**Kick-off: folding hexacopter crop sprayer**

A farm-equipment rental firm wants a six-rotor spraying drone for small fields and terraces where tractors can't go. Its customers fly after a day's training, load the machine badly and land it hard. We plan 200 a year.

What it must do:

- Carry 10 litres of spray liquid. Motors stand 1,300 mm apart across the middle, the class the firm trains its pilots on.
- Run on 12-cell lithium packs, 44.4 V, to suit the firm's chargers. Fly for 10 minutes at an average of about 3 kW.
- Wet a strip at least 4.5 m wide with the nozzles 1 m over the crop.
- Pack into a van bay 1.0 m by 1.0 m and 0.8 m high. One person does this without tools, within two minutes, and nothing comes loose that a customer could lose.
- Weigh no more than 17 kg with batteries and an empty tank, so that two people can lift it.
- Take a 3 g landing with a full tank, and stand at least 100 mm clear of stubble.
- Get down under control after one motor or one battery fails.
- Fill from either side. The firm's spare caps have a 51 mm canister thread of 4 mm pitch.
- Leave no more than 0.2 litres in the tank, because the next customer sprays something else.

It works at 0 to 40 °C in sun, dust, rain and its own chemical drift. Customers will carry it by whatever they can grip, so folded parts must stay where they are put.

Our maker is a small machining and sheet-metal shop. It holds no carbon-fibre stock, and this volume won't carry hardened moulds for large plastic parts.

Please come back with a layout, the load cases behind it, and a plain list of what is met and what still has to be tested.

# The design

**Design decisions**

**1. What the brief means in newtons.** My mass budget is 13 kg with batteries. Aluminium where carbon is usual may bring it to about 14.8 kg, an estimate to be weighed, so I size for 25 kg at take-off.
- Hover: 25 × 9.81 / 6 = 41 N a rotor.
- One motor lost, its opposite throttled back: 25 × 9.81 / 4 = 61 N on each of four.
- Landing at 3 g: 25 × 9.81 × 3 = 736 N, or 184 N a leg.

**2. Rotors that fill the given circle.** Six motors on a 650 mm radius stand 650 mm from their neighbours. Propellers of 570 mm leave 80 mm between tips. I count on 85 N each at 6,000 rpm and 40 A, to be tested. That is 510 N against 245 N of weight.
- A 170 rpm/V motor gives 0.056 N m per ampere, so 40 A gives 2.2 N m. Hover takes 2.2 × 41/85 = 1.1 N m against 1.4 N m rated.
- The 61 N case takes 1.6 N m, which is for landing only.
- Direct drive needs no reducer: 170 × 44.4 = 7,500 rpm unloaded leaves room above 6,000.

**3. Arms that fold round the body.** Removable arms are out, because they get lost. Arms that fold down would put lift on the hinge's own axis and hang the spray boom's joint less than 100 mm over the floor. I fold them sideways about upright pivots, so neither lift nor weight turns the joint when the machine stands level. Each arm swings up to 119° and lies past the next hinge. The price is an order of opening: several arms have to open a little before the first one comes free.

**4. A hinge that shows when it isn't shut.** Full thrust puts 85 × 0.329 = 28 N m across the joint.
- Two broad milled faces take the pressure. The pivot and two hooks, on opposite sides of the tube, take the pull. The stress in hooks and pin is still to be worked out, fatigue included.
- The hooks catch behind a sprung 4 mm pin. Their ramps push it aside, so the arm latches when swung shut. A button that stays in shows an open latch.
- The catch is undercut by 1.5°, so load draws the pin onto its stop.
- Disc springs press the pivot with 2,000 N. Over two faces at 4 mm radius, with friction near 0.18, that gives about 3 N m. With the machine on its side, this holds 3 / (9.81 × 0.329) = 0.93 kg at the motor. The arms with booms must be weighed against that; if they are too heavy, folded arms need a catch.

**5. Thin aluminium tube for the arms.** At 30 × 0.8 mm in 7075, full thrust bends the 429 mm beyond the root by about 4 mm. A 25 mm tube of that wall would bend 7 mm. The weakest section is the root's pin hole: 85 × 0.441 = 37 N m on 429 mm³ is 87 MPa. Three times that at the hole's edge is still about half of yield. Fatigue is to be tested.

**6. A shallow box for the body.** Two 7075 plates stand 42 mm apart, 2 mm thick below and 1.5 mm above. Each arm is held by a root socket at the rim and a split clamp 51 mm further in. The couple is 39 N m / 0.051 m = 770 N at the clamp. The lower plate has no windows, to keep drift out. The upper one has windows under a dome. Phenolic laminate walls close the sides.

**7. Legs, tied by the rails that carry the load.** The legs splay by 18.5° and set the skids 604 mm apart. At 184 N, a leg sees 184 × 0.131 = 24 N m at the rail, or 108 MPa in a 20 × 0.8 mm tube. Two 16 mm rails tie left legs to right and carry tank and batteries. Even 184 N at each hanger, 75 mm from the leg, gives a rail only 14 N m, or 128 MPa. Hanging these from the body instead would need posts past the packs. Foam sleeves soften the landing.

**8. A tank that empties itself.** It is HDPE with a 3 mm wall and holds about 11.5 litres, air space included. The floor falls to a sump by about 15° or more from every side. Two ducts rise ahead of the front legs, one per side, to 51 × 4 mm necks. Rotational moulding makes this hollow shape in a simple mould. Shrinkage would move moulded fixings, so a jig places the bosses as they are welded on.

**9. A boom for the strip's width.** A 110° fan reaches 1.43 m to each side at 1 m. Nozzles under the motors would cover 1.30 + 2.86 = 4.2 m. A boom under each side arm sets the outer nozzles 2.10 m apart, for 4.96 m. Unjointed, it would stick out of the van bay, so it has a friction knee just outside the motor.

**10. Two packs in parallel.** 2 × 8 Ah × 44.4 V = 710 Wh. Using 80% at 3 kW gives 11 minutes. In parallel, one failed pack leaves the other working. All six motors at their limit, with the pump, draw 242 A, so 121 A passes each 150 A plug. Plus and minus plugs differ in size, so no wrong pair mates.

**11. Leads through the fold.** Two 4 mm power leads and a signal lead run inside each arm. They cross the joint in a braided sleeve, on the pivot's side, over rounded mouths. A coil in the outer tube gives the slack for folding, and rubber grips keep the pull off the plugs. Hoses are 12 mm before the pump and 8 mm after it, tied under the side arms.

**12. A stop that goes round the flight controller.** If the radio could disarm the motors only through the flight controller, a hung controller would leave someone reaching between turning rotors for a battery plug.
- A guarded switch on the pilot's transmitter works a separate output of the radio receiver. Its own lead runs to the power module, which cuts the flight controller's 5 V and stays off until the packs are unplugged. The speed controllers lose their signal and stop.
- A lost radio link doesn't trip this output, so the machine can still land.
- The plugs remain the only isolator, for use once the rotors stand still. The stop is to be tested with the flight controller hung.

**Making 200 a year**

- Plates, motor covers and battery tray: laser cut; the tray's lips are bent.
- Walls and deck: routed laminate.
- Arms, legs, skids, rails and booms: sawn from drawn 7075 tube; all but the booms are drilled.
- Hinges and propeller hubs: milled 7075. Sockets, tees, clamps and motor mounts: milled 6061. Milling needs no tooling per shape. Pivot bores and latch faces are placed to ±0.02 mm, measured from the hinge's mating face.
- Motor bases, bells, shafts and plungers: turned.
- Dome: vacuum-formed polycarbonate.
- Bought: stators, magnet rings, bearings, blades, controllers, packs, pump, strainer, nozzles and caps.

**Assembly and service**

1. Fit leg sockets, standoffs and distribution board to the bottom plate.
2. Build the arms complete with motors, then lay them in clockwise and plug them in.
3. Add upper clamps, slide the walls down their grooves and close the top plate.
4. Fit rails, legs and skids, then tray and leak-tested tank.
5. Fit booms, deck, electronics and dome. Propellers go on last.

A speed controller comes down with its cover after four screws. Packs lift over a 5 mm lip once two straps are open.

**Check against the brief**

- 10 litres: met, about 11.5 with air space. Filled to the brim, it takes off at up to 26.3 kg, over the 25 I size for; the tank needs a 10-litre mark, which isn't in the model yet.
- 1,300 mm, 44.4 V: met.
- 10 minutes at 3 kW: met by calculation with new, warm packs, 11 minutes; the draw is to be tested, and so are aged packs at 0 °C. If they give under 500 Wh, larger ones are needed.
- 4.5 m strip: 4.96 m by geometry. Rotor wash and evenness are to be tested.
- Van bay: met, about 0.84 × 0.88 m, and 0.69 m high at the antenna.
- Two minutes, one person: to be tested, because of the opening order. No tools or loose parts: met.
- 17 kg: met by estimate, at up to 14.8 kg.
- 3 g landing: legs and rails hold by calculation when it lands level, at 108 and 128 MPa against a yield of about 500; the foam and the tank's welded bosses are to be tested. If one leg takes all 736 N, it sees about 430 MPa, close to yield. This stays open: the leg needs a thicker wall, unless the firm, still to be asked, agrees to a bent, replaceable leg.
- 100 mm clearance: met, 118 mm under the strainer and about 115 mm under the hose beside it, or 107 mm with the foam squashed flat.
- One battery lost: the other can carry hover current, 3,000 / 44.4 = 68 A through a 150 A plug, but not the motors' full 242 A, so the flight controller must cap the draw; to be tested. One motor lost: thrust suffices, control is to be tested.
- Fill from either side, 51 × 4 mm thread: met.
- 0.2 litres left: to be tested; I expect under 0.1 at 15° of tilt.
- Drift, rain, dust and heat: to be tested.
- Folded parts stay put: to be tested.
- Stopping the motors with the flight controller hung: to be tested.

One need is missed, and must be met before release.
- The latch has no second lock, only its showing button, which also stands out on a folded arm. Each hinge needs a switch that keeps the motors from arming unless the arm is shut and its pin home. The model below doesn't have it. Still to be worked out are how to sense both, since the pin springs home on a folded arm too, where sealed switches fit in the hinge, and how their leads reach the flight controller.

design.py (build123d, millimetres) builds the pieces and their assembly, and ends with product, the parts list, where each made piece names the folder of its shop programs. Its other words: bodies: what moves as one, the first standing still; joins: how the copies of a body hold; joints: a tree, each at 0 in the pose drawn; stops: copies that meet at the end of a range; springs: their two ends; cables: drawn only; order: each copy with the way it comes from, and how far; show: about six seconds of the product at work; carries: the load of its use; yearly: how many are made in a year; spec: the ratings, loads, sizes and flows of such a product; drives: what moves each axis; tools: tool points with their payload; balances: it walks, flies, swims or balances; tolerances: datums, sizes and fits that matter, by piece. Part 1 of 3:

FILE: design.py
"""Ring-folding hexacopter crop sprayer: 10 litres, 1300 mm from motor to motor, standing folded for transport."""
import math
from collections import defaultdict

from build123d import *


# ---------------------------------------------------------------- skeleton
ARM_Z = 505  # arm axes over the floor
ARMS = range(6)
ARM_PITCH = 60
HINGE_R = 321  # hinge faces from the middle
ROTOR_R = 650
PIVOT_Y = 27  # fold axis beside the tube
FOLD_STOP = 119
FOLDS = (114, FOLD_STOP, FOLD_STOP, FOLD_STOP, FOLD_STOP, 118)
RING_OPENING = (30, 12, 4, 1, 0)  # each arm lies across the next one's way, so those behind it open a little first
BOOM_ARMS = (0, 3)

# ---------------------------------------------------------------- fits and holes
SOCKET_PLAY, PILOT_PLAY = 0.1, 0.05  # on the diameter: a tube in its socket, a hub on its pilot
LEAD_IN = 0.5
CLEAR, COUNTERBORE = {2.5: 2.9, 3: 3.4, 4: 4.5}, 6.5
ARM_PIN_D, LEG_PIN_D, PIN_PLAY = 4, 3, 0.1  # spring pins: tight in the socket, free in the tube
SLIT_W, SLIT_R, SLIT_PAST = 1, 20, 2  # pinch slits: width, radius of their end, reach into the bore
CORNER, SMALL_CORNER = 3.2, 2.6
CLAMP_GAP = 0.25  # each half of a split clamp stops short of the middle

# ---------------------------------------------------------------- tubes, thin aluminium here
ARM_D, ARM_WALL = 30, 0.8
LEG_D, LEG_WALL = 20, 0.8
ROD_D, ROD_WALL = 16, 0.6
STUB_L, ARM_L = 180, 290

# ---------------------------------------------------------------- body; here the plates are 7075 sheet, walls and deck phenolic laminate
PLATE_T, TOP_T, PLATE_GAP = 2, 1.5, 42
PLATE_R, PLATE_FLAT = 198, 25  # flats at the arms: distance and half width
TOP_BULGE, BOTTOM_BULGE, RIM_HOLE_R = 186, 190, 185.5
HATCH_R, TOP_WINDOW = 88, ((102, 20), (150, 36))  # the windows' ends: distance and half width
WALL_R, WALL_L = 177, 149.5
TAB_W, TAB_AT, TAB_SLOT, TAB_RELIEF, TAB_LEAD = 16, 42, (16.4, 2.2), 0.9, 0.7
WALL_GROOVE_X, WALL_GROOVE = 4.2, (3, 2)  # in the root sockets' flanks: the walls slide down these, and stand upright for the top plate
STANDOFF_D, STANDOFF_TAP = 6, 12
INNER_POST_R = 88
DOME_SCREW_R, DOME_SCREW_ANGLES = 168, (15, 90, 165, 195, 270, 345)
DOME_R, DOME_H, DOME_WALL, DOME_FLANGE_R, DOME_BLEND = 160, 132, 1.6, 175, 4
DOME_HOLE, M3_WASHER_T, SPACER_D = 4.5, 0.5, 7  # room for the dome to grow in the sun
DOME_GASKET_R, DOME_GASKET_T, DOME_SPACER_H = 161, 3, 2  # the spacers leave the foam squeezed by a third
ANTENNA_WALL, ANTENNA_OUT, ANTENNA_H, ANTENNA_STUD, ANTENNA_HOLE = 5, 13, 185, (6, 7), 6.6
DECK_R, DECK_POST_H, DECK_POST_STUD, DECK_HOLE_R, DECK_HOLE_D = 98, 10, 8, 62, 10
COMPASS_AT, COMPASS_SIZE, COMPASS_FOOT = (58, 28), (54, 14), 4  # high up, and on the side away from the battery leads
MAST_H, MAST_R, MAST_ANGLES = 75, 16, (90, 215, 325)  # unevenly spaced, so that the compass fits one way only
BOARD_R, BOARD_T, BOARD_POST_H, BOARD_SCREWS = 70, 2, 5, [(x, y) for x in (-46, 46) for y in (-26, 26)]
ARM_PAD_R, WIRE_Y, LEAD_PAD_X, LEAD_PAD_Y, OUTLET_PAD_X, OUTLET_PAD_Y = 55, 6, (7, 21), -12, 7, 56  # the packs' plus pads lie inside their minus pads
XT60, XT60_PINS, XT60_HEEL = (15.5, 8.2, 9.5, 7.7, 22), (7.2, 2.7), 1.85  # width, height, and lengths of socket, nose and plug; pitch and hole
XT30, XT30_PINS, SHROUD = (10.2, 5.2, 4.5, 6, 14), (5, 1.8), 0.8
LEAD_D, LEAD_X, LEAD_HOLE_Y, CORD_GRIP_HOLE, GROMMET_HOLE = 6, (-30, -10, 10, 30), -110, 12.7, 10
MODULE_HOLE_Y = 70
BOX_Y, BOX_SCREW_X, BOX_LEAD_AT, SPRAY_BOX_SIZE, SPRAY_BOX_FOOT = 160, 32, (-14, 148), (80, 42, 50), 4
CONTROLLER_SIZE, POWER_SIZE, RADIO_SIZE, SIDE_MODULE_Y, RADIO_Y, PAD_T = (72, 46, 16), (40, 22, 12), (42, 26, 12), 48, 54, 2
SIGNAL_PLUG, SOCKET_IN, LOW_SOCKET, HIGH_SOCKET = (7, 3.6, 9), 5, 5, 11.5

# ---------------------------------------------------------------- arm sleeves, roots and hinges
SLEEVE_AF = 35
SLEEVE_FLAT = SLEEVE_AF * math.tan(math.radians(22.5))
EAR_Y, EAR_SCREW_Y, EAR_BLEND = 25, 22, 4.2
SOCKET_DEPTH, CABLE_BORE = 40, 26
SLEEVE_PIN, SLEEVE_EAR, SLEEVE_COLLAR, SLEEVE_SCREWS, SLEEVE_SLIT = 20, 17, 14, (4.5, 12.5), 14  # all back from the mouth
ROOT_R, ROOT_T, ROOT_L, ROOT_W, ROOT_TAP = 186, 8, 35, 50, 11
ROOT_PIN, ROOT_EAR, ROOT_SCREWS, ROOT_SLIT = 12, 10, (5,), 5  # back from the mouth
BOLT_Y = 20
ARM_LEADS = [(4, -WIRE_Y, -7), (4, WIRE_Y, -7), (2.5, WIRE_Y, 7)]  # minus, plus and signal: diameter and place in the tube
LOOM_D, LOOM_Y, LOOM_X, LOOM_LEADS = 9, 7.5, (-60, 40), [(-2.1, -0.6), (2.1, -0.6), (0, 2.9)]  # a braided sleeve takes them across the fold, on the pivot's side
FOLD_COIL, SERVICE_COIL = (66, 190, 2), (202, 278, 1)  # from, to, turns: 45 mm of spare lead for the 40 that folding draws, and 20 to lower the controller
CABLE_MOUTH_R = 2
GRIP_T, GRIP_LEAD, GRIP_SQUEEZE, GRIP_HOLE, GRIP_SLIT, OUTER_GRIP_X = 8, 1, 0.3, 0.85, 0.6, 192
CLAMP_R, CLAMP_T, CLAMP_W = 139, 7, 46
INNER_T, OUTER_T, FLANGE_END = 12, 10, -34
KNUCKLE_R, KNUCKLE_ROOM, HEEL_ANGLE = 6, 8.4, 40
FORK_GAP, PIVOT_D = 22, 5
BUSH_D, BUSH_PRESS, BUSH_L, BUSH_FLANGE_D, BUSH_FLANGE_T = 7, 0.05, 8, 11, 1
M5_WASHER_T, DISC_SPRING_T, PIVOT_SPRING_T, PIVOT_FLOAT = 1, 1.3, 2.45, 0.3
PIVOT_HEAD_D, PIVOT_PLAY, PIVOT_THREAD, PIVOT_RELIEF, PIVOT_KEY = 8, 0.02, (4, 9.5), (3, 1.3), (3, 2.5)  # diameter or flats, length
PIVOT_SHOULDER, PIVOT_FOOT = FORK_GAP / 2 - PIVOT_FLOAT, 0.5 - SLEEVE_AF / 2
KNUCKLE_Z = (-FORK_GAP / 2 + BUSH_FLANGE_T, PIVOT_SHOULDER - M5_WASHER_T - BUSH_FLANGE_T)
LATCH_X, LATCH_Y, LATCH_TRAVEL, LATCH_SLOT_W = -5, -22, 5, 4.1
LATCH_PIN_D, LATCH_PIN_PRESS, LATCH_PIN_GRIP, CLIP_GROOVE = 4, 0.03, 35.5, (3.2, 0.65)
WINDOW_Y, WINDOW_Z = (-31.2, -14.6), (5, 14)
HOOK_Z, HOOK_L, HOOK_STEM, HOOK_TIP_Y, HOOK_LAND = (6, 13), 15, (-29.6, -24.4), -19.5, 0.4
RAMP_ANGLE, CATCH_ANGLE, CATCH_PLAY = 17, 1.5, 0.05  # the catch is undercut: load draws the pin onto its stop
CATCH_X = LATCH_X - LATCH_PIN_D / 2 - CATCH_PLAY
FACE_GAP = 0.05  # the inner mating face stands back from the pivot, so that the halves don't bind there before the latch is home
LATCH_BAND = 0.02  # pivot bores, slot and catches, each way from their half's mating face
PLUNGER_BORE, PLUNGER_DEPTH, PLUNGER_D, PLUNGER_TAIL, BUTTON_D, BUTTON_T = 7, 26, 6.85, 3.5, 10, 2.5
SPRING_D, SPRING_WIRE, SPRING_FITTED, SPRING_FREE, SPRING_COILS = 9, 0.7, 11, 16, 4
PLUNGER_L = LATCH_Y - FLANGE_END + SPRING_FITTED

# ---------------------------------------------------------------- motor mount, 6215 motor and folding propeller
MOUNT_X = ROTOR_R - HINGE_R
TUBE_END = OUTER_T + ARM_L - MOUNT_X
BOX_X, BOX_W, BOX_WALL, POCKET_X, POCKET_CORNER = (-33, 40), 42, 2.2, (-27, 34.5), 5.5
PAD_D, PAD_TOP, CEILING = 64, 20, 15.5
MOUNT_PIN, MOUNT_EAR, MOUNT_SLIT = 24, 17, 10  # back from the mouth
COVER_T, COVER_TAP, COVER_SCREWS = 1.5, 9.5, [(-30, -17.8), (-30, 17.8), (37.2, -15), (37.2, 15)]
MOTOR_PCD, PHASE_X, PHASE_HOLE, MOUNT_CENTRE_HOLE = 35, 26.5, 8, 14  # motor face: 4 x M4 on 35
BASE_RIM, BASE_HUB, BASE_SHOULDER, BASE_TUBE = (64, 2), (43, 6), (29.5, 10), (26.95, 29)  # diameter, top
BASE_LEAD_HOLE = 9.2  # takes the nose of the phase bush, which clocks the motor
BEARING_D, BEARING_BORE, BEARING_W, BEARING_LAND, BALL_D = 22, 10, 6, 19.5, 3  # 6900
BEARING_Z = (3, BASE_TUBE[1] - BEARING_W)
STATOR_D, STATOR_BORE, STATOR_H, COIL_END, SLOTS, POLES, AIR_GAP, MAGNET_T = 62, 27, 15, 2.5, 24, 28, 0.4, 2
RING_D, RING_Z = 69.6, (7, 29)
RING_BORE = STATOR_D + 2 * (AIR_GAP + MAGNET_T)
BELL_UNDER, BELL_RIM, BELL_CROWN, BELL_TOP, BELL_BOSS_D, BELL_SPIGOT = 30, 31.5, 35, 39, 28, 3.5
BELL_PRESS, SHAFT_PRESS, BEARING_PRESS, SPIGOT_WALL = 0.09, 0.03, 0.01, 1.6
SPOKES, SPOKE_W, VENT_R = 8, 4, (17, 30.5)
SHAFT_D, SHAFT_LEAD, SHAFT_HEAD, SHAFT_TAP = BEARING_BORE - 0.01, 1, (13, 2), 12  # it slides in the inner rings, so that the wave spring can preload them
PROP_PCD, PROP_D = 22, 570  # propeller face: 4 x M3 on 22
BLADE_Y, BLADE_ROOT_R, BLADE_T = 20, 9, 6
BLADE_BOLT, BLADE_HOLE = (5, 14, 7), 5.1  # shoulder screw: diameter, shoulder and thread; a blade pulls with 1.3 kN at full speed
HUB_T, HUB_END_R, HUB_BLOCK_L, HUB_CAP_T = 3, 6.5, 23, 2.5
HUB_H = HUB_T + BLADE_T + 2 * M5_WASHER_T
BLADE_L = PROP_D / 2 - BLADE_Y
BLADE_ROWS = [(13, 16, 5, 0), (26, 22, 5, 7), (42, 38, 4.8, 16), (66, 53, 4.5, 19), (110, 51, 4, 14), (170, 41, 3, 10), (225, 29, 2.2, 8), (BLADE_L - 8, 20, 1.6, 7), (BLADE_L, 12, 1.2, 7)]  # span, chord, thickness, pitch angle
ESC_SIZE, ESC_X = (54, 32, 14), 5
PHASE_PLUG, PHASE_PLUG_IN, PHASE_PITCH, PHASE_SOCKET, PHASE_LOOP_X = (6, 13, 14), 7, 4, (9, -9, 21.5), -15  # the socket's mouth is placed on the controller

# ---------------------------------------------------------------- landing gear
SKID_X, SKID_Z, SKID_L, LEG_Y, SPLAY = 302, 20, 470, 86, 18.5
FOAM_D, FOAM_L, FOAM_BORE, FOAM_END = 40, 88, 19, 240
PINCH_D, PINCH_EAR, PINCH_SCREW, PINCH_W, PINCH_L = 24, 21, 17.5, 10, 11
TEE_W, TEE_FLOOR, TEE_H, TEE_PIN = 28, 12, 42, 21
SOCKET_T, SOCKET_FLOOR, SOCKET_L, SOCKET_PIN, SOCKET_TOE, SOCKET_HEEL = 5.5, 6, 46, 24, 16, -18
SOCKET_SCREWS = [(x, s * y) for x, y in ((-9, 18), (-27, 11)) for s in (-1, 1)]
RAIL_Z, RAIL_TEE_Z, RAIL_TEE_PIN = 412, (-8, 18), 5
RAIL_FLOOR, RAIL_FACE, RAIL_PIN, RAIL_MOUTH, RAIL_SOCKET_D = 15, 18, 28, 38, 20
SIN, COS = math.sin(math.radians(SPLAY)), math.cos(math.radians(SPLAY))
FLOOR_Z = ARM_Z - PLATE_GAP / 2  # inside of the bottom plate
BELLY_Z = FLOOR_Z - PLATE_T
ROOF_Z = ARM_Z + PLATE_GAP / 2 + TOP_T
LEG_TOP, LEG_RAIL = (BELLY_Z - SKID_Z) / COS, (RAIL_Z - SKID_Z) / COS  # along the leg from the skid
LEG_L = LEG_TOP - SOCKET_FLOOR - TEE_FLOOR
LEG_TOP_X = SKID_X - LEG_TOP * SIN
RAIL_L = 2 * (SKID_X - LEG_RAIL * SIN - RAIL_FLOOR)

# ---------------------------------------------------------------- tray, batteries, tank and pump
HANGER_X, HANGER_T, HANGER_R, HANGER_FOOT, HANGER_SCREW, HANGER_EAR, HANGER_RAKE = 96, 12, 10, 21.5, 16, (21, 6), 30
TANK_SCREWS = [(x * HANGER_X, y * (LEG_Y + HANGER_SCREW)) for x in (-1, 1) for y in (-1, 1)]
TANK_SCREW_HOLE = 4.8  # in hangers and tray: ISO 273 coarse
PACK_SIZE, STRAP_X, STRAP_W, STRAP_T = (190, 65, 76), 45, 20, 1
TRAY_T, TRAY_W, TRAY_LIP, TRAY_EAR, TRAY_RELIEF, PACK_PLAY = 1.5, 152, (116, 5), (24, 48), 2, 4
PACK_Z = RAIL_Z - HANGER_FOOT  # 10 mm are free over the packs, which are lifted over a lip
TRAY_Z, TRAY_BEND_X = PACK_Z - TRAY_T, (PACK_SIZE[0] + PACK_PLAY) / 2 - TRAY_T
TANK_WALL, TANK_EDGE, TANK_SEAM_Z, TANK_CORNER = 3, 24, 352, (46, 62)
TANK_ROWS = [(263, 120, 60, 122), (316, 139, 135, 135), (TANK_SEAM_Z, 144, 138, 138)]  # height, half width, front and back inside the edge radius: 10 litres and an air space
SUMP_Z, SUMP_HALF, SUMP_CORNER = 227, 22, 0.1  # the floor falls to the outlet from every side, at 15 to 30 degrees ahead and sideways
TANK_TOP, TANK_BOTTOM = TANK_SEAM_Z + TANK_EDGE, SUMP_Z - TANK_EDGE
NECK_X, NECK_Y, NECK_H, NECK_FLANGE = 206, -125, 22, 2
NECK_D, NECK_PITCH, NECK_BORE = 51, 4, 40  # canister thread S51 x 4
DUCT_D, DUCT_TOP = 54, 407
DUCT_MOUTH = DUCT_D - 2 * TANK_WALL
ELBOW_R, DUCT_ROOT, DUCT_BLEND = 36, (85, 21), 4  # the duct starts inside the tank: x and radius
ELBOW_X, ELBOW_Z = NECK_X - ELBOW_R, TANK_SEAM_Z + ELBOW_R
TROUGH_R, TROUGH_DEPTH = 30, 6  # stiffens the top
CAP_D, CAP_H, CAP_WALL, CAP_FLUTES, GASKET_T, VENT_D = 64, 20, 2.5, 12, 1.5, 1.5
CAP_SKIRT = CAP_H - CAP_WALL
BOSS_D, BOSS_FLANGE, BOSS_PLAY, DIMPLE = 13, (20, 2.5), 3, 1  # a jig places each boss as it is spun onto the closed wall; its flat dimple leaves room for the moulding's shrinkage
INSERT_D, INSERT_KNURL, INSERT_L, INSERT_HEAD, INSERT_HOLE = 5.6, 5.7, 8, (8, 1), 10  # the head takes the screw's preload
BOSS_H = TRAY_Z - TANK_TOP + DIMPLE - INSERT_HEAD[1]
OUTLET_AT, OUTLET_BORE, OUTLET_FLANGE, OUTLET_SPIGOT, OUTLET_H, OUTLET_THREAD = (-36, 64), 20, (38, 3), (25, 2.5), 15, (32, 1.5)
SEAL_CORD, SEAL_SEAT = 2, (25.5, 1.5)  # O-ring 20 x 2, squeezed by a quarter
STRAINER_D, STRAINER_L, STRAINER_COLLAR, STRAINER_PILOT, STRAINER_PORT_Z, STRAINER_PORT_L = 26, 70, (30, 3), 8, -46, 26
UNION_D, UNION_THREAD_L, UNION_LIP = 38, 9, 3
PUMP_X, PUMP_DOWN, PUMP_END, PUMP_DROP, PUMP_FOOT_T = -17, 45, 62, 29, 3  # on the floor's front slope, that far down it
PUMP_SCREWS = [(x, y) for x in (-10, 30) for y in (-31, 31)]
PUMP_INLET, PUMP_OUTLET = (-46, -38, -6), (-24, -38, -6)
SUCTION_D, HOSE_D, TIE_R, BOOM_TIE_X = 12, 8, 245, 520
SPLITTER_T, SPLITTER_PORT_X, SPLITTER_Z = 15, 7.5, (-36, 6)  # ends, from its screw
PLUGS = [((-92, -172, 392), 28), ((-48, -172, 394), -6), ((65, -172, 394), 0), ((86, -172, 398), 6)]  # top of each plug, and its lean
LEAD_BOW = [(x, -160, 436) for x in (-72, -49, 64, 80)]
PLUG_L, PLUG_GRIP = 32, 14
PLUS_PLUG, MINUS_PLUG = (13, 7, 10.8), (10.5, 6, 8.6)  # shroud, pin and nose; the aircraft has the plus pin and the minus socket, so no wrong pair mates
PACK_LEAD_Y, PACK_LEAD_Z = (-48, -18, 18, 48), 456
PACK_PLUGS = [(-125, -48, 431), (-125, -18, 431), (118, -30, 431), (138, -30, 431)]  # both packs' leads reach to the front

# ---------------------------------------------------------------- boom
BOOM_DROP, BOOM_HANGER_X, BOOM_FROM, BOOM_KNEE, BOOM_END, NOZZLE_X = 57, 216, 58, 420, 742, (124, 729)  # from the hinge face
BOOM_HANGER_T, BOOM_HANGER_W, BOOM_CAP_H, BOOM_CAP_SEAT, BOOM_RING_R = 16, 50, 19, 8, 11
BOOM_PINCH_Z = -BOOM_DROP - BOOM_RING_R - 4
KNEE_Y, KNEE_R, KNEE_H, KNEE_BLOCK, KNEE_L, KNEE_D, KNEE_FLOOR, KNEE_ROOM = -16, 6.5, 20, 12, 34, 19, 10, 9
KNEE_HOLE, M4_WASHER_T = 4.1, 0.8
NOZZLE_TEE_Z, NOZZLE_TEE_L, NOZZLE_VALVE_Z, NOZZLE_CAP_Z = -31, 32, -66, -82

UP = (Align.CENTER, Align.CENTER, Align.MIN)
DOWN = (Align.CENTER, Align.CENTER, Align.MAX)
X, Y, Z = Vector(1, 0, 0), Vector(0, 1, 0), Vector(0, 0, 1)


# ================================================================ features that several pieces share
def polar(r, angle, across=0):
    a = math.radians(angle)
    return r * math.cos(a) - across * math.sin(a), r * math.sin(a) + across * math.cos(a)


def square(pcd):
    return [polar(pcd / 2, 45 + 90 * k) for k in range(4)]


def rod(at, along, d, length, mode=Mode.ADD):
    with Locations(Plane(at, z_dir=along)):
        Cylinder(d / 2, length, align=UP, mode=mode)


def drill(at, along, d, depth):
    rod(at, along, d, depth, Mode.SUBTRACT)


def block(xs, ys, zs, mode=Mode.ADD):
    with Locations((sum(xs) / 2, sum(ys) / 2, sum(zs) / 2)):
        Box(*(abs(b - a) for a, b in (xs, ys, zs)), mode=mode)


def socket(at, along, tube, depth):
    """A tube's seat, with a lead-in at its mouth."""
    r = (tube + SOCKET_PLAY) / 2
    with Locations(Plane(at, z_dir=along)):
        Cylinder(r, depth, align=UP, mode=Mode.SUBTRACT)
        Cone(r + LEAD_IN, r, LEAD_IN, align=UP, mode=Mode.SUBTRACT)


def pocket(plane, us, vs, radius, depth):
    with BuildSketch(plane) as outline:
        with Locations((sum(us) / 2, sum(vs) / 2)):
            RectangleRounded(abs(us[1] - us[0]), abs(vs[1] - vs[0]), radius)
    extrude(outline.sketch, amount=depth, mode=Mode.SUBTRACT)


def slit(plane, start, end):
    """A pinch slit, round where it runs out."""
    with BuildSketch(plane) as outline:
        SlotCenterPoint(((start[0] + end[0]) / 2, (start[1] + end[1]) / 2), end, 2 * SLIT_R)
    extrude(outline.sketch, amount=SLIT_W / 2, both=True, mode=Mode.SUBTRACT)


def slit_offset(tube):
    return tube / 2 - SLIT_PAST + SLIT_R


def turned(points):
    """The solid of revolution about Z of (diameter, z) corners."""
    with BuildSketch(Plane.XZ) as half:
        Polygon(*[(d / 2, z) for d, z in points], align=None)
    revolve(half.sketch, Axis.Z)


def near(shapes, *points):
    return [min(shapes, key=lambda s: s.distance_to(p)) for p in points]


def sleeve(root, mouth, side, ear, screws, pin, slit_end, window=None):
    """The eight-sided clamp sleeve of an arm tube along X, with its pinch ear on one side; lengths run back from the mouth."""
    back = math.copysign(1, root - mouth)
    flat, half = SLEEVE_FLAT / 2, SLEEVE_AF / 2
    with BuildSketch(Plane.YZ.offset(root)) as section:
        RegularPolygon(half, 8, major_radius=False, rotation=22.5)
        with Locations((side * EAR_Y / 2, 0)):
            Rectangle(EAR_Y, SLEEVE_FLAT)
        fillet([v for v in section.vertices() if abs(v.X - side * half) < 0.01], EAR_BLEND)
    extrude(section.sketch, amount=mouth - root)
    pocket(Plane.XY.offset(-half), (root, mouth + back * ear), (side * half, side * 2 * EAR_Y), CORNER, SLEEVE_AF)
    if window:
        for y in (-1, 1):
            for z in (-1, 1):
                pocket(Plane.XY.offset(z * flat), (root - back * 2, mouth + back * window), (y * flat, y * 2 * EAR_Y), CORNER, z * half)
    slit(Plane.XY, (mouth - back * SLIT_R, side * slit_offset(ARM_D)), (mouth + back * slit_end, side * slit_offset(ARM_D)))
    for x in screws:
        drill((mouth + back * x, side * EAR_SCREW_Y, 0), Z, CLEAR[3], half)
        drill((mouth + back * x, side * EAR_SCREW_Y, 0), -Z, 3, half)
    drill((mouth + back * pin, 0, -half), Z, ARM_PIN_D, SLEEVE_AF)


def pinch_ring(plane, length, screw, relief=None):
    """The round clamp sleeve of a leg, standing on a plane, with its ear along the plane's X; relief: where the ear is cut away from."""
    with BuildSketch(plane) as section:
        Circle(PINCH_D / 2)
        with Locations((PINCH_EAR / 2, 0)):
            Rectangle(PINCH_EAR, PINCH_W)
        fillet([v for v in section.vertices() if v.X < PINCH_EAR - 1 and abs(abs(v.Y) - PINCH_W / 2) < 0.01], EAR_BLEND)
    extrude(section.sketch, amount=length)
    side = Plane(plane.origin, x_dir=plane.x_dir, z_dir=-plane.y_dir)
    if relief is not None:
        pocket(side.offset(-PINCH_D / 2), (PINCH_D / 2 + 0.3, 2 * PINCH_EAR), (relief, length - PINCH_L), CORNER, PINCH_D)
    slit(side, (slit_offset(LEG_D), length + SLIT_R), (slit_offset(LEG_D), -SLIT_R if relief is None else length - PINCH_L))
    at = plane.from_local_coords((PINCH_SCREW, 0, screw))
    drill(at, plane.y_dir, CLEAR[3], PINCH_D / 2)
    drill(at, -plane.y_dir, 3, PINCH_D / 2)


# ================================================================ body
def plate_outline(bulge):
    with BuildSketch() as outline:
        with BuildLine():
            for k in ARMS:
                a = k * ARM_PITCH
                Line(polar(PLATE_R, a, -PLATE_FLAT), polar(PLATE_R, a, PLATE_FLAT))
                Line(polar(PLATE_R, a, PLATE_FLAT), polar(PLATE_R, a + ARM_PITCH, -PLATE_FLAT))
        make_face()
        Circle(bulge)
        with Locations([Rot(0, 0, (k + 0.5) * ARM_PITCH) * Pos(WALL_R, s * TAB_AT) for k in ARMS for s in (-1, 1)]):
            Rectangle(*TAB_SLOT, rotation=90, mode=Mode.SUBTRACT)
        with Locations(ROOT_SCREW_AT + CLAMP_BOLT_AT + INNER_POST_AT + DOME_SCREW_AT):
            Circle(CLEAR[3] / 2, mode=Mode.SUBTRACT)
        with Locations(TANK_SCREWS):  # the driver's way to the tank screws
            Circle(GROMMET_HOLE / 2, mode=Mode.SUBTRACT)
    return outline.sketch


ROOT_SCREW_AT = [polar(ROOT_R + ROOT_T / 2, k * ARM_PITCH, s * BOLT_Y) for k in ARMS for s in (-1, 1)]
CLAMP_BOLT_AT = [polar(CLAMP_R, k * ARM_PITCH, s * BOLT_Y) for k in ARMS for s in (-1, 1)]
INNER_POST_AT = [polar(INNER_POST_R, (k + 0.5) * ARM_PITCH) for k in ARMS]
DOME_SCREW_AT = [polar(DOME_SCREW_R, a) for a in DOME_SCREW_ANGLES]
LEG_SCREW_AT = [(s * (LEG_TOP_X + x), t * LEG_Y + y) for s in (-1, 1) for t in (-1, 1) for x, y in SOCKET_SCREWS]
BOX_SCREW_AT = [(s * BOX_SCREW_X, BOX_Y) for s in (-1, 1)]
CORD_GRIP_AT = [(x, LEAD_HOLE_Y) for x in LEAD_X]
RIM_HOLE_AT = [polar(RIM_HOLE_R, (k + 0.5) * ARM_PITCH) for k in ARMS]
MAST_AT = [(COMPASS_AT[0] + x, COMPASS_AT[1] + y) for x, y in (polar(MAST_R, a) for a in MAST_ANGLES)]
DECK_HOLE_AT = [polar(DECK_HOLE_R, k * ARM_PITCH) for k in ARMS] + [(0, MODULE_HOLE_Y)]


def make_top_plate():
    with BuildPart() as plate:
        extrude(plate_outline(TOP_BULGE), amount=TOP_T)
        with BuildSketch() as openings:
            RegularPolygon(HATCH_R, 6)
            with PolarLocations(0, len(ARMS), start_angle=ARM_PITCH / 2):
                Polygon(*[(r, -w) for r, w in TOP_WINDOW], *TOP_WINDOW[::-1], align=None)
            fillet(openings.vertices(), 8)
        extrude(amount=TOP_T, mode=Mode.SUBTRACT)
    return plate.part


def make_bottom_plate():
    with BuildPart() as plate:
        extrude(plate_outline(BOTTOM_BULGE), amount=PLATE_T)
        for spots, d in ((BOARD_SCREWS + BOX_SCREW_AT + RIM_HOLE_AT, CLEAR[3]), (LEG_SCREW_AT, CLEAR[4]), (CORD_GRIP_AT, CORD_GRIP_HOLE), ([BOX_LEAD_AT], GROMMET_HOLE)):
            with Locations(spots):
                Hole(d / 2)
    return plate.part


def make_side_wall():
    """Its seams are sealed from inside with a bead of silicone"""
    foot, standing = -PLATE_GAP / 2, (Align.CENTER, Align.MIN)
    with BuildPart() as wall:
        with BuildSketch() as outline:
            with Locations([(s * TAB_AT, foot - PLATE_T) for s in (-1, 1)]):
                Rectangle(TAB_W, PLATE_T + PLATE_GAP + TOP_T, align=standing)
            with Locations((0, foot)):
                Rectangle(WALL_L, PLATE_GAP - 0.1, align=standing)
            rows, columns = outline.vertices().group_by(Axis.Y), outline.vertices().group_by(Axis.X)
            chamfer(rows[0] + rows[-1] + [v for v in columns[0] + columns[-1] if v.Y < 0], TAB_LEAD)
            with Locations([(s * TAB_AT, 0) for s in (-1, 1)]), GridLocations(TAB_W + 2 * TAB_RELIEF - 0.4, PLATE_GAP, 2, 2):
                Circle(TAB_RELIEF, mode=Mode.SUBTRACT)
        extrude(amount=PLATE_T)
    return wall.part


def make_antenna_wall():
    with BuildPart() as wall:
        add(make_side_wall())
        Hole(ANTENNA_HOLE / 2)
    return wall.part


def tapped_post(length):
    with BuildPart() as post:
        Cylinder(STANDOFF_D / 2, length, align=UP)
        drill((0, 0, 0), Z, 3, STANDOFF_TAP)
        drill((0, 0, length), -Z, 3, STANDOFF_TAP)
    return post.part


def make_standoff():
    return tapped_post(PLATE_GAP)


def make_mast():
    return tapped_post(MAST_H)


def dome_section(skin):
    """Half the dome's section, solid, that far under its outer skin."""
    r, centre, foot = DOME_R - skin, DOME_H - DOME_R, DOME_WALL - skin
    rim = math.sqrt(r ** 2 - (foot - centre) ** 2)
    with BuildSketch(Plane.XZ) as half:
        with BuildLine():
            RadiusArc((rim, foot), (0, centre + r), -r)
            Polyline((0, centre + r), (0, -10), (DOME_FLANGE_R + 5, -10), (DOME_FLANGE_R + 5, foot), (rim, foot))
        make_face()
        fillet([v for v in half.vertices() if abs(v.X - rim) < 0.01], DOME_BLEND + skin)
    return half.sketch


def make_dome():
    with BuildPart() as dome:
        revolve(dome_section(0), Axis.Z)
        revolve(dome_section(DOME_WALL), Axis.Z, mode=Mode.SUBTRACT)
        Cylinder(DOME_FLANGE_R, 3 * DOME_H, mode=Mode.INTERSECT)
        with Locations(DOME_SCREW_AT):
            Hole(DOME_HOLE / 2, 5)
    return dome.part


def make_dome_gasket():
    with BuildPart() as gasket:
        with BuildSketch():
            Circle(DOME_FLANGE_R)
            Circle(DOME_GASKET_R, mode=Mode.SUBTRACT)
            with Locations(DOME_SCREW_AT):
                Circle(SPACER_D / 2, mode=Mode.SUBTRACT)
        extrude(amount=DOME_GASKET_T)
    return gasket.part


def make_deck():
    with BuildPart() as deck:
        with BuildSketch() as outline:
            RegularPolygon(DECK_R, 6, rotation=30)
            fillet(outline.vertices(), 8)
        extrude(amount=PLATE_T)
        with Locations(INNER_POST_AT + MAST_AT):
            Hole(CLEAR[3] / 2)
        with Locations(DECK_HOLE_AT):
            Hole(DECK_HOLE_D / 2)
    return deck.part


def make_board():
    with BuildPart() as board:
        Cylinder(BOARD_R, BOARD_T, align=UP)
        pack_pads = [(s * x, LEAD_PAD_Y) for s in (-1, 1) for x in LEAD_PAD_X]
        arm_pads = [polar(ARM_PAD_R, k * ARM_PITCH, s * XT60_PINS[0] / 2) for k in ARMS for s in (-1, 1)]
        outlets = [(s * OUTLET_PAD_X + t * XT30_PINS[0] / 2, OUTLET_PAD_Y) for s in (-1, 1) for t in (-1, 1)]
        for spots, d in ((BOARD_SCREWS, 3.2), (pack_pads, 4.4), (arm_pads, XT60_PINS[1]), (outlets, XT30_PINS[1])):
            with Locations(spots):
                Hole(d / 2)
    return board.part


# ================================================================ arms
def pin_hole(tube_d):
    return (ARM_PIN_D if tube_d == ARM_D else LEG_PIN_D) + PIN_PLAY


def tube(d, wall, length, holes=()):
    """A tube along X from 0, with cross holes along Z."""
    with BuildPart() as piece:
        with BuildSketch(Plane.YZ):
            Circle(d / 2)
            Circle(d / 2 - wall, mode=Mode.SUBTRACT)
        extrude(amount=length)
        for x in holes:
            drill((x, 0, -d), Z, pin_hole(d), 2 * d)
    return piece.part


STUB_FROM = HINGE_R - INNER_T - STUB_L
TUBES = {  # diameter, wall, length, cross holes
    "Stub tube": (ARM_D, ARM_WALL, STUB_L, (ROOT_R + ROOT_L - ROOT_PIN - STUB_FROM, STUB_L - SOCKET_DEPTH + SLEEVE_PIN)),
    "Arm tube": (ARM_D, ARM_WALL, ARM_L, (SOCKET_DEPTH - SLEEVE_PIN, ARM_L - SOCKET_DEPTH + MOUNT_PIN)),
    "Leg": (LEG_D, LEG_WALL, LEG_L, (TEE_PIN - TEE_FLOOR, LEG_RAIL + RAIL_TEE_PIN - TEE_FLOOR, LEG_TOP - SOCKET_PIN - TEE_FLOOR)),
    "Skid": (LEG_D, LEG_WALL, SKID_L, (SKID_L / 2 - LEG_Y, SKID_L / 2 + LEG_Y)),
    "Rail": (ROD_D, ROD_WALL, RAIL_L, (RAIL_PIN - RAIL_FLOOR, RAIL_L / 2 - HANGER_X, RAIL_L / 2 + HANGER_X, RAIL_L - RAIL_PIN + RAIL_FLOOR)),
    "Inner boom": (ROD_D, ROD_WALL, BOOM_KNEE - KNEE_FLOOR - BOOM_FROM, ()),
    "Outer boom": (ROD_D, ROD_WALL, BOOM_END - BOOM_KNEE - KNEE_FLOOR, ()),
    "Skid sleeve": (FOAM_D, (FOAM_D - FOAM_BORE) / 2, FOAM_L, ()),
}


def make_stub_tube():
    return tube(*TUBES["Stub tube"])


def make_arm_tube():
    return tube(*TUBES["Arm tube"])


def make_lead_grip():
    """A rubber bung that squeezes the three leads, so that folding pulls on no plug. They go in sideways, by slits that the tube presses shut"""
    with BuildPart() as grip:
        Cylinder(ARM_D / 2 - ARM_WALL + GRIP_SQUEEZE, GRIP_T, align=UP)
        chamfer(grip.edges().filter_by(GeomType.CIRCLE), GRIP_LEAD)
        for d, y, z in ARM_LEADS:
            drill((y, z, 0), Z, round(GRIP_HOLE * d, 1), GRIP_T)
            with Locations(Plane((y, z, 0), x_dir=(y, z, 0), z_dir=Z)):
                Box(ARM_D / 2, GRIP_SLIT, GRIP_T, align=(Align.MIN, Align.CENTER, Align.MIN), mode=Mode.SUBTRACT)
    return grip.part


def make_root_socket():
    with BuildPart() as root:
        sleeve(ROOT_T, ROOT_L, -1, ROOT_EAR, ROOT_SCREWS, ROOT_PIN, ROOT_SLIT, window=ROOT_EAR + 1)
        block((0, ROOT_T), (-ROOT_W / 2, ROOT_W / 2), (-PLATE_GAP / 2, PLATE_GAP / 2))
        socket((ROOT_L, 0, 0), -X, ARM_D, ROOT_L)
        with Locations([(WALL_GROOVE_X, s * ROOT_W / 2) for s in (-1, 1)]):
            Box(WALL_GROOVE[0], 2 * WALL_GROOVE[1], PLATE_GAP, mode=Mode.SUBTRACT)
        for y in (-BOLT_Y, BOLT_Y):
            for s in (-1, 1):
                drill((ROOT_T / 2, y, s * PLATE_GAP / 2), -s * Z, 3, ROOT_TAP)
    return root.part


def make_root_clamp():
    with BuildPart() as half:
        block((-CLAMP_T / 2, CLAMP_T / 2), (-CLAMP_W / 2, CLAMP_W / 2), (CLAMP_GAP, PLATE_GAP / 2))
        drill((-CLAMP_T, 0, 0), X, ARM_D, 2 * CLAMP_T)
        with GridLocations(0, 2 * BOLT_Y, 1, 2):
            Hole(CLEAR[3] / 2, PLATE_GAP)
    return half.part


def hinge_plan(thickness, heel, face=0):
    """A hinge flange from above, with the knuckle round the pivot and the heel that stops the fold; face: the x of its mating face."""
    tip = (thickness, PIVOT_Y + thickness * math.tan(math.radians(heel)))
    root = Vector(*polar(KNUCKLE_R, heel)) + Vector(0, PIVOT_Y)
    with BuildSketch() as plan:
        Polygon(*[(face, FLANGE_END), (thickness, FLANGE_END), tip, (0, PIVOT_Y), (face, PIVOT_Y - KNUCKLE_R / 2)][::1 if thickness > 0 else -1], align=None)
        with Locations((0, PIVOT_Y)):
            Circle(KNUCKLE_R)
        fillet(near(plan.vertices(), root, (0, PIVOT_Y - KNUCKLE_R)), SMALL_CORNER)
    return plan.sketch


def make_inner_hinge():
    half = SLEEVE_AF / 2
    with BuildPart() as hinge:
        sleeve(-INNER_T, -INNER_T - SOCKET_DEPTH, 1, SLEEVE_EAR, SLEEVE_SCREWS, SLEEVE_PIN, SLEEVE_SLIT, window=SLEEVE_COLLAR + 3)
        extrude(hinge_plan(-INNER_T, HEEL_ANGLE + FOLD_STOP, -FACE_GAP), amount=half, both=True)
        socket((-INNER_T - SOCKET_DEPTH, 0, 0), X, ARM_D, SOCKET_DEPTH)
        drill((0, 0, 0), -X, CABLE_BORE, INNER_T)
        fillet(near(hinge.edges(), (0, 0, CABLE_BORE / 2)), CABLE_MOUTH_R)
        # fork for the outer half's knuckle
        pocket(Plane.YZ.offset(-KNUCKLE_ROOM), (PIVOT_Y - KNUCKLE_ROOM, 2 * PIVOT_Y), (-FORK_GAP / 2, FORK_GAP / 2), SMALL_CORNER, 2 * KNUCKLE_ROOM)
        drill((0, PIVOT_Y, 0), -Z, PIVOT_D, half)
        drill((0, PIVOT_Y, 0), Z, PIVOT_HEAD_D, half)
        # latch: windows for the hooks, a slot that bears the pin above and below each hook, and a bore that guides the plunger on both sides of the pin
        for s in (-1, 1):
            pocket(Plane.YZ, WINDOW_Y, [s * z for z in WINDOW_Z], SMALL_CORNER, -INNER_T)
        with BuildSketch():
            with Locations((LATCH_X, LATCH_Y + LATCH_TRAVEL / 2)):
                SlotOverall(LATCH_TRAVEL + LATCH_PIN_D, LATCH_SLOT_W, rotation=90)
        extrude(amount=half, both=True, mode=Mode.SUBTRACT)
        drill((LATCH_X, FLANGE_END, 0), Y, PLUNGER_BORE, PLUNGER_DEPTH)
    return hinge.part


def make_outer_hinge():
    half, catch = SLEEVE_AF / 2, CATCH_X
    throat = (catch - (HOOK_TIP_Y - HOOK_STEM[1]) * math.tan(math.radians(CATCH_ANGLE)), HOOK_STEM[1])
    ramp = catch - HOOK_LAND
    nose = (-HOOK_L, HOOK_TIP_Y - (HOOK_L + ramp) * math.tan(math.radians(RAMP_ANGLE)))
    with BuildPart() as hinge:
        sleeve(OUTER_T, OUTER_T + SOCKET_DEPTH, 1, SLEEVE_EAR, SLEEVE_SCREWS, SLEEVE_PIN, SLEEVE_SLIT, window=SLEEVE_COLLAR + 3)
        extrude(hinge_plan(OUTER_T, HEEL_ANGLE), amount=half, both=True)
        socket((OUTER_T + SOCKET_DEPTH, 0, 0), -X, ARM_D, SOCKET_DEPTH)
        drill((0, 0, 0), X, CABLE_BORE, OUTER_T)
        fillet(near(hinge.edges(), (0, 0, CABLE_BORE / 2)), CABLE_MOUTH_R)
        for z, way in zip(KNUCKLE_Z, (-Z, Z)):
            drill((0, PIVOT_Y, z), way, 2 * KNUCKLE_ROOM, half)
        drill((0, PIVOT_Y, -half), Z, BUSH_D, SLEEVE_AF)
        # two hooks: their ramps push the latch pin aside as the arm shuts, and it springs back to its stop behind their catches
        for z in (HOOK_Z[0], -HOOK_Z[1]):
            with BuildSketch(Plane.XY.offset(z)) as hook:
                Polygon((1, HOOK_STEM[0]), (1, HOOK_STEM[1]), throat, (catch, HOOK_TIP_Y), (ramp, HOOK_TIP_Y), nose, (-HOOK_L, nose[1] - HOOK_LAND), (ramp, HOOK_STEM[0]), align=None)
                fillet(near(hook.vertices(), throat), 1.6)
            extrude(amount=HOOK_Z[1] - HOOK_Z[0])
    return hinge.part


def pivot_corners(stock=0):
    """stock: what the two journals keep for grinding, on the diameter."""
    (d, length), top, edge = PIVOT_THREAD, SLEEVE_AF / 2, LEAD_IN + stock / 2
    shank, head, tip = PIVOT_D - PIVOT_PLAY + stock, PIVOT_HEAD_D - PIVOT_PLAY + stock, PIVOT_FOOT - length
    return [(0, tip), (d - 2 * LEAD_IN, tip), (d, tip + LEAD_IN), (d, PIVOT_FOOT), (shank, PIVOT_FOOT + (shank - d) / 2), (shank, PIVOT_SHOULDER),
            (head, PIVOT_SHOULDER), (head, top - edge), (head - 2 * edge, top), (0, top)]


def make_pivot_pin():
    """Its nut and disc springs draw its shoulder down on the knuckle: 2,000 N give 3 N m, which keep the arm folded however it is carried"""
    flats, depth = PIVOT_KEY
    with BuildPart() as pin:
        turned(pivot_corners())
        with Locations((0, 0, PIVOT_FOOT - PIVOT_RELIEF[1])):
            add(make_ring(PIVOT_RELIEF[0], PIVOT_D, PIVOT_RELIEF[1]), mode=Mode.SUBTRACT)
        drill((0, 0, SLEEVE_AF / 2), -Z, flats + 0.1, depth + 1)
        with BuildSketch(Plane.XY.offset(SLEEVE_AF / 2)):
            RegularPolygon(flats / 2, 6, major_radius=False)
        extrude(amount=-depth, mode=Mode.SUBTRACT)
    return pin.part


def plunger_corners():
    top = PLUNGER_L + BUTTON_T
    return [(0, -PLUNGER_TAIL), (PLUNGER_D - 2 * LEAD_IN, -PLUNGER_TAIL), (PLUNGER_D, LEAD_IN - PLUNGER_TAIL), (PLUNGER_D, PLUNGER_L), (BUTTON_D, PLUNGER_L), (BUTTON_D, top - LEAD_IN), (BUTTON_D - 2 * LEAD_IN, top), (0, top)]


def make_latch_plunger():
    """Plunger, pin and hooks run in waterproof PTFE grease."""
    with BuildPart() as plunger:
        turned(plunger_corners())
        drill((-PLUNGER_D, 0, 0), X, LATCH_PIN_D - LATCH_PIN_PRESS, 2 * PLUNGER_D)
    return plunger.part


def make_latch_spring():
    return make_ring(SPRING_D - 2 * SPRING_WIRE, SPRING_D, SPRING_FITTED)


def make_motor_mount():
    half, mouth = SLEEVE_AF / 2, TUBE_END - SOCKET_DEPTH
    with BuildPart() as mount:
        sleeve(BOX_X[0], mouth, -1, MOUNT_EAR, SLEEVE_SCREWS, MOUNT_PIN, MOUNT_SLIT)
        block(BOX_X, (-BOX_W / 2, BOX_W / 2), (-half, half))
        rod((0, 0, CEILING), Z, PAD_D, PAD_TOP - CEILING)
        pocket(Plane.XY.offset(CEILING), POCKET_X, (BOX_WALL - BOX_W / 2, BOX_W / 2 - BOX_WALL), POCKET_CORNER, -SLEEVE_AF)
        socket((mouth, 0, 0), X, ARM_D, SOCKET_DEPTH)
        drill((TUBE_END, 0, 0), X, CABLE_BORE, POCKET_X[0] - TUBE_END + 1)
        for at, d in [((0, 0), MOUNT_CENTRE_HOLE), ((PHASE_X, 0), PHASE_HOLE), *[(p, CLEAR[4]) for p in square(MOTOR_PCD)]]:
            drill((*at, CEILING), Z, d, PAD_TOP)
        for at in COVER_SCREWS:
            drill((*at, -half), Z, 2.5, COVER_TAP)
    return mount.part


def make_mount_cover():
    with BuildPart() as cover:
        with BuildSketch():
            with Locations((sum(BOX_X) / 2, 0)):
                RectangleRounded(BOX_X[1] - BOX_X[0], BOX_W, 1.5)
            with Locations(COVER_SCREWS):
                Circle(CLEAR[2.5] / 2, mode=Mode.SUBTRACT)
        extrude(amount=COVER_T)
    return cover.part


# ================================================================ motor and propeller; z from the mount's pad
def base_corners():
    steps, top, seat, lead = (BASE_RIM, BASE_HUB, BASE_SHOULDER, BASE_TUBE), BASE_TUBE[1], BEARING_D - BEARING_PRESS, 0.3
    outside = [p for (d, z), low in zip(steps, (0, *[s[1] for s in steps])) for p in ((d, low), (d, z))]
    return [(seat + 2 * lead, 0), *outside[:-1], (BASE_TUBE[0], top - lead), (BASE_TUBE[0] - 2 * lead, top), (seat + 2 * lead, top), (seat, top - lead),
            (seat, BEARING_Z[1]), (BEARING_LAND, BEARING_Z[1]), (BEARING_LAND, BEARING_Z[0] + BEARING_W), (seat, BEARING_Z[0] + BEARING_W), (seat, lead)]


def make_motor_base():
    with BuildPart() as base:
        turned(base_corners())
        for at in square(MOTOR_PCD):
            drill((*at, 0), Z, 4, BASE_HUB[1])
        drill((PHASE_X, 0, 0), Z, BASE_LEAD_HOLE, BASE_HUB[1])
    return base.part


def bell_corners():
    bore, spigot, foot = SHAFT_D - SHAFT_PRESS, RING_BORE + BELL_PRESS, RING_Z[1] - BELL_SPIGOT
    return [(bore, BELL_UNDER), (spigot - 2 * SPIGOT_WALL, BELL_UNDER), (spigot - 2 * SPIGOT_WALL, foot), (spigot - 0.6, foot), (spigot, foot + LEAD_IN), (spigot, RING_Z[1]),
            (RING_D, RING_Z[1]), (RING_D, BELL_RIM), (BELL_BOSS_D, BELL_CROWN), (BELL_BOSS_D, BELL_TOP), (bore + 2 * LEAD_IN, BELL_TOP), (bore, BELL_TOP - LEAD_IN)]


def make_bell():
    with BuildPart() as bell:
        turned(bell_corners())
        with BuildSketch(Plane.XY.offset(BELL_UNDER)) as vents:
            Circle(VENT_R[1])
            Circle(VENT_R[0], mode=Mode.SUBTRACT)
            with PolarLocations(0, SPOKES // 2, angular_range=180):
                Rectangle(RING_D, SPOKE_W, mode=Mode.SUBTRACT)
            fillet(vents.vertices(), SMALL_CORNER)
        extrude(amount=BELL_TOP, mode=Mode.SUBTRACT)
        for at in square(PROP_PCD):
            drill((*at, BELL_UNDER), Z, 3, BELL_TOP)
    return bell.part


def shaft_corners(stock=0):
    """stock: what the journal keeps for grinding, on the diameter."""
    head, top, end, d = SHAFT_HEAD[0], BELL_TOP + SHAFT_HEAD[1], BEARING_Z[0], SHAFT_D + stock
    return [(0, end), (SHAFT_D - 2 * SHAFT_LEAD, end), (d, end + SHAFT_LEAD + stock / 2), (d, BELL_TOP), (head, BELL_TOP), (head, top - LEAD_IN), (head - 2 * LEAD_IN, top), (0, top)]


def make_motor_shaft():
    with BuildPart() as shaft:
        turned(shaft_corners())
        drill((0, 0, BEARING_Z[0]), Z, 4, SHAFT_TAP)
    return shaft.part

def hub_outline():
    with BuildSketch() as outline:
        with BuildLine():
            lean = math.degrees(math.asin((BELL_BOSS_D / 2 + 2 - HUB_END_R) / BLADE_Y))
            (bx, by), (ex, ey) = polar(BELL_BOSS_D / 2 + 2, lean), polar(HUB_END_R, lean)
            for s in (-1, 1):
                ThreePointArc((s * bx, -by), (s * (BELL_BOSS_D / 2 + 2), 0), (s * bx, by))
                ThreePointArc((-ex, s * (BLADE_Y + ey)), (0, s * (BLADE_Y + HUB_END_R)), (ex, s * (BLADE_Y + ey)))
                for t in (-1, 1):
                    Line((s * bx, t * by), (s * ex, t * (BLADE_Y + ey)))
        make_face()
        with Locations(square(PROP_PCD)):
            Circle(CLEAR[3] / 2, mode=Mode.SUBTRACT)
        with GridLocations(0, 2 * BLADE_Y, 1, 2):
            Circle(BLADE_HOLE / 2, mode=Mode.SUBTRACT)
    return outline.sketch


def make_prop_hub():
    with BuildPart() as hub:
        extrude(hub_outline(), amount=HUB_T)
        with BuildSketch(Plane.XY.offset(HUB_T)):  # the block's flanks stop the blades
            RectangleRounded(HUB_BLOCK_L, 2 * (BLADE_Y - BLADE_ROOT_R), 1)
            with GridLocations(0, 2 * BLADE_Y, 1, 2):
                Circle(BLADE_ROOT_R + 0.4, mode=Mode.SUBTRACT)
            with Locations(square(PROP_PCD)):
                Circle(CLEAR[3] / 2, mode=Mode.SUBTRACT)
        extrude(amount=HUB_H - HUB_T)
        drill((0, 0, 0), Z, SHAFT_HEAD[0] + PILOT_PLAY, HUB_H)
    return hub.part


def make_prop_cap():
    with BuildPart() as cap:
        extrude(hub_outline(), amount=HUB_CAP_T)
        Hole(5)
    return cap.part


def make_blade(hand):
    """A folding blade along X from its bolt; hand 1 turns anticlockwise."""
    with BuildPart() as blade:
        for x, chord, thick, angle in BLADE_ROWS:
            lead = chord * (0.5 if x < 20 else 0.4)
            camber = 0.03 * chord * (x > 30)
            with BuildSketch(Plane(origin=(x, 0, 0), x_dir=(0, hand * math.cos(math.radians(angle)), math.sin(math.radians(angle))), z_dir=(hand, 0, 0))):
                with BuildLine():
                    for s in (1, -1):
                        Spline((lead, 0), *[(lead - f * chord, 4 * camber * f * (1 - f) + s * h * thick / 2) for f, h in ((0.08, 0.65), (0.33, 1), (0.7, 0.7))], (lead - chord, s * 0.3))
                    Line((lead - chord, 0.3), (lead - chord, -0.3))
                make_face()
        loft()
        with BuildSketch():
            Circle(BLADE_ROOT_R)
            Rectangle(BLADE_ROWS[0][0] + 2, 2 * BLADE_ROOT_R, align=(Align.MIN, Align.CENTER))
            Circle(BLADE_HOLE / 2, mode=Mode.SUBTRACT)
        extrude(amount=BLADE_T / 2, both=True)
    return blade.part


def make_stator():
    with BuildPart() as stator:
        with BuildSketch():
            Circle(STATOR_D / 2)
            Circle(STATOR_D / 2 - 1.2, mode=Mode.SUBTRACT)
            with PolarLocations(STATOR_D / 2, SLOTS, start_angle=180 / SLOTS):
                Rectangle(4, 1.8, mode=Mode.SUBTRACT)
            Circle(18)
            with PolarLocations(24, SLOTS):
                Rectangle(13, 2.4)
            Circle(STATOR_BORE / 2, mode=Mode.SUBTRACT)
        extrude(amount=STATOR_H)
        with BuildSketch(Plane.XY.offset(-COIL_END)):  # coils
            with PolarLocations(24, SLOTS):
                Trapezoid(6.8, 10.4, 83.5, rotation=90)
        extrude(amount=STATOR_H + 2 * COIL_END)
    return stator.part


def make_magnet_ring():
    with BuildPart() as ring:
        rod((0, 0, RING_Z[0]), Z, RING_D, RING_Z[1] - RING_Z[0])
        drill((0, 0, 0), Z, RING_BORE, RING_Z[1])
        with Locations((0, 0, BASE_SHOULDER[1])), PolarLocations((RING_BORE - MAGNET_T + 0.3) / 2, POLES):
            Box(MAGNET_T + 0.3, 5.6, STATOR_H, align=UP)
    return ring.part


# ================================================================ landing gear
LEG_DOWN = Vector(SIN, 0, -COS)  # in the leg socket, whose X points outward
RAIL_WAY = Vector(-COS, 0, SIN)  # in the rail tee, whose Z runs up the leg
SOCKET_SEAT = SOCKET_TOE * SIN + SOCKET_T * COS  # the sleeve's foot, along the leg
SOCKET_PLANE = Plane(LEG_DOWN * SOCKET_SEAT, x_dir=(-COS, 0, -SIN), z_dir=LEG_DOWN)


def make_leg():
    return tube(*TUBES["Leg"])


def make_skid():
    return tube(*TUBES["Skid"])


def make_rail():
    return tube(*TUBES["Rail"])


def make_skid_sleeve():
    return tube(*TUBES["Skid sleeve"])


def make_leg_socket():
    cheek = PINCH_D / 2 + 0.5
    with BuildPart() as foot:
        pinch_ring(SOCKET_PLANE, SOCKET_L - SOCKET_SEAT, SOCKET_L - SOCKET_SEAT - PINCH_L / 2, relief=0)
        with BuildSketch() as flange:
            side = [(SOCKET_TOE, cheek + 0.5), (SOCKET_SCREWS[1][0] + 1, SOCKET_SCREWS[1][1] + 6), (SOCKET_SCREWS[3][0] - 5, SOCKET_SCREWS[3][1] + 3.5)]
            Polygon(*side, *[(x, -y) for x, y in side[::-1]], align=None)
            fillet([v for v in flange.vertices() if v.X < 0], 4)
        extrude(amount=-SOCKET_T)
        with BuildSketch(Plane.XZ):
            Polygon((SOCKET_HEEL, -SOCKET_T), (SOCKET_HEEL, -SOCKET_T - (SOCKET_TOE - SOCKET_HEEL) * SIN / COS), (SOCKET_TOE, -SOCKET_T), align=None)
        extrude(amount=cheek, both=True)
        socket(LEG_DOWN * SOCKET_L, -LEG_DOWN, LEG_D, SOCKET_L - SOCKET_FLOOR)
        drill(LEG_DOWN * SOCKET_PIN - Y * PINCH_D, Y, LEG_PIN_D, 2 * PINCH_D)
        for at in SOCKET_SCREWS:
            drill((*at, 0), -Z, 4, SOCKET_T)
    return foot.part


def make_skid_tee():
    half = PINCH_D / 2 + 0.3
    with BuildPart() as tee:
        pinch_ring(Plane.XY.offset(TEE_FLOOR), TEE_H - TEE_FLOOR, TEE_H - TEE_FLOOR - PINCH_L / 2, relief=-CORNER)
        with BuildSketch(Plane.XZ) as saddle:
            Rectangle(2 * half, 2 * TEE_FLOOR)
            fillet(saddle.vertices().group_by(Axis.Y)[0], 8.5)
        extrude(amount=TEE_W / 2, both=True)
        socket((0, 0, TEE_H), -Z, LEG_D, TEE_H - TEE_FLOOR)
        socket((0, TEE_W / 2, 0), -Y, LEG_D, TEE_W)
        drill((-PINCH_D, 0, 0), X, CLEAR[3], 2 * PINCH_D)
        drill((0, -PINCH_D, TEE_PIN), Y, LEG_PIN_D, 2 * PINCH_D)
    return tee.part


def make_rail_tee():
    low, high = RAIL_TEE_Z
    with BuildPart() as tee:
        pinch_ring(Plane.XY.offset(low), high - low, RAIL_TEE_PIN - low)
        with BuildSketch(Plane.XZ):
            Polygon((0, low), (0, high), ((high * SIN - RAIL_FACE) / COS, high), ((low * SIN - RAIL_FACE) / COS, low), align=None)
        extrude(amount=PINCH_D / 2, both=True)
        rod(RAIL_WAY * RAIL_FACE, RAIL_WAY, RAIL_SOCKET_D, RAIL_MOUTH - RAIL_FACE)
        socket((0, 0, low), Z, LEG_D, high - low)
        socket(RAIL_WAY * RAIL_MOUTH, -RAIL_WAY, ROD_D, RAIL_MOUTH - RAIL_FLOOR)
        for at in (Z * RAIL_TEE_PIN, RAIL_WAY * RAIL_PIN):
            drill(at - Y * PINCH_D, Y, LEG_PIN_D, 2 * PINCH_D)
    return tee.part


# ================================================================ tray and tank
def make_tank_hanger():
    ear_y, ear_z = HANGER_EAR[0], HANGER_EAR[1] - HANGER_FOOT
    touch = polar(HANGER_R, 180 + HANGER_RAKE)
    heel = touch[0] + (HANGER_FOOT + touch[1]) * math.tan(math.radians(HANGER_RAKE))
    with BuildPart() as hanger:
        with BuildSketch(Plane.YZ) as outline:
            with BuildLine():
                Polyline(touch, (heel, -HANGER_FOOT), (ear_y, -HANGER_FOOT), (ear_y, ear_z), (HANGER_R, ear_z), (HANGER_R, 0))
                ThreePointArc((HANGER_R, 0), (0, HANGER_R), touch)
            make_face()
            fillet(near(outline.vertices(), (HANGER_R, ear_z)), 1.6)
        extrude(amount=HANGER_T / 2, both=True)
        socket((HANGER_T / 2, 0, 0), -X, ROD_D, HANGER_T)
        drill((0, -HANGER_R, 0), Y, LEG_PIN_D, 2 * HANGER_R)
        drill((0, HANGER_SCREW, -HANGER_FOOT), Z, TANK_SCREW_HOLE, HANGER_FOOT)
    return hanger.part


def tray_floor(reach):
    """The flat of the tray, with the tongues for its lips running out to x = reach."""
    with BuildSketch() as floor:
        Rectangle(2 * (TRAY_BEND_X - TRAY_RELIEF), TRAY_W)
        with GridLocations(2 * HANGER_X, 2 * LEG_Y, 2, 2):
            RectangleRounded(*TRAY_EAR, 4)
        fillet([v for v in floor.vertices() if abs(abs(v.Y) - TRAY_W / 2) < 0.01], 10)
        Rectangle(2 * reach, TRAY_LIP[0])
        with Locations(TANK_SCREWS):
            Circle(TANK_SCREW_HOLE / 2, mode=Mode.SUBTRACT)
        with GridLocations(2 * STRAP_X, 2 * PACK_SIZE[1] + STRAP_T, 2, 2):
            SlotOverall(STRAP_W + 5, 3.5, mode=Mode.SUBTRACT)
        with GridLocations(24, 0, 7, 1):
            SlotOverall(110, 15, rotation=90, mode=Mode.SUBTRACT)
    return floor.sketch


def make_battery_tray():
    """A lip at each end stops the packs"""
    width, height = TRAY_LIP
    with BuildPart() as tray:
        extrude(tray_floor(TRAY_BEND_X), amount=TRAY_T)
        with BuildSketch(Plane.XZ):
            with Locations((TRAY_BEND_X, 2 * TRAY_T)):
                Circle(2 * TRAY_T)
                Circle(TRAY_T, mode=Mode.SUBTRACT)
                Rectangle(2 * TRAY_T, 2 * TRAY_T, align=(Align.MIN, Align.MAX), mode=Mode.INTERSECT)
            with Locations((TRAY_BEND_X + TRAY_T, 2 * TRAY_T)):
                Rectangle(TRAY_T, height - TRAY_T, align=(Align.MIN, Align.MIN))
            mirror(about=Plane.YZ)
        extrude(amount=width / 2, both=True)
    return tray.part


def tank_face(low, high, side):
    """The outer skin over the slope between two rows' edges: its upper edge, the way up it, and the way out."""
    up = (high - low).normalized()
    out = up.cross(X) * side
    return high + out * TANK_EDGE, up, out


BACK_LOW, BACK_HIGH = (Vector(0, back, z) for z, a, front, back in TANK_ROWS[1:])
BACK_EDGE, BACK_UP, BACK_OUT = tank_face(BACK_LOW, BACK_HIGH, 1)
BACK_SEAT = BACK_EDGE - (BACK_HIGH - BACK_LOW) / 2
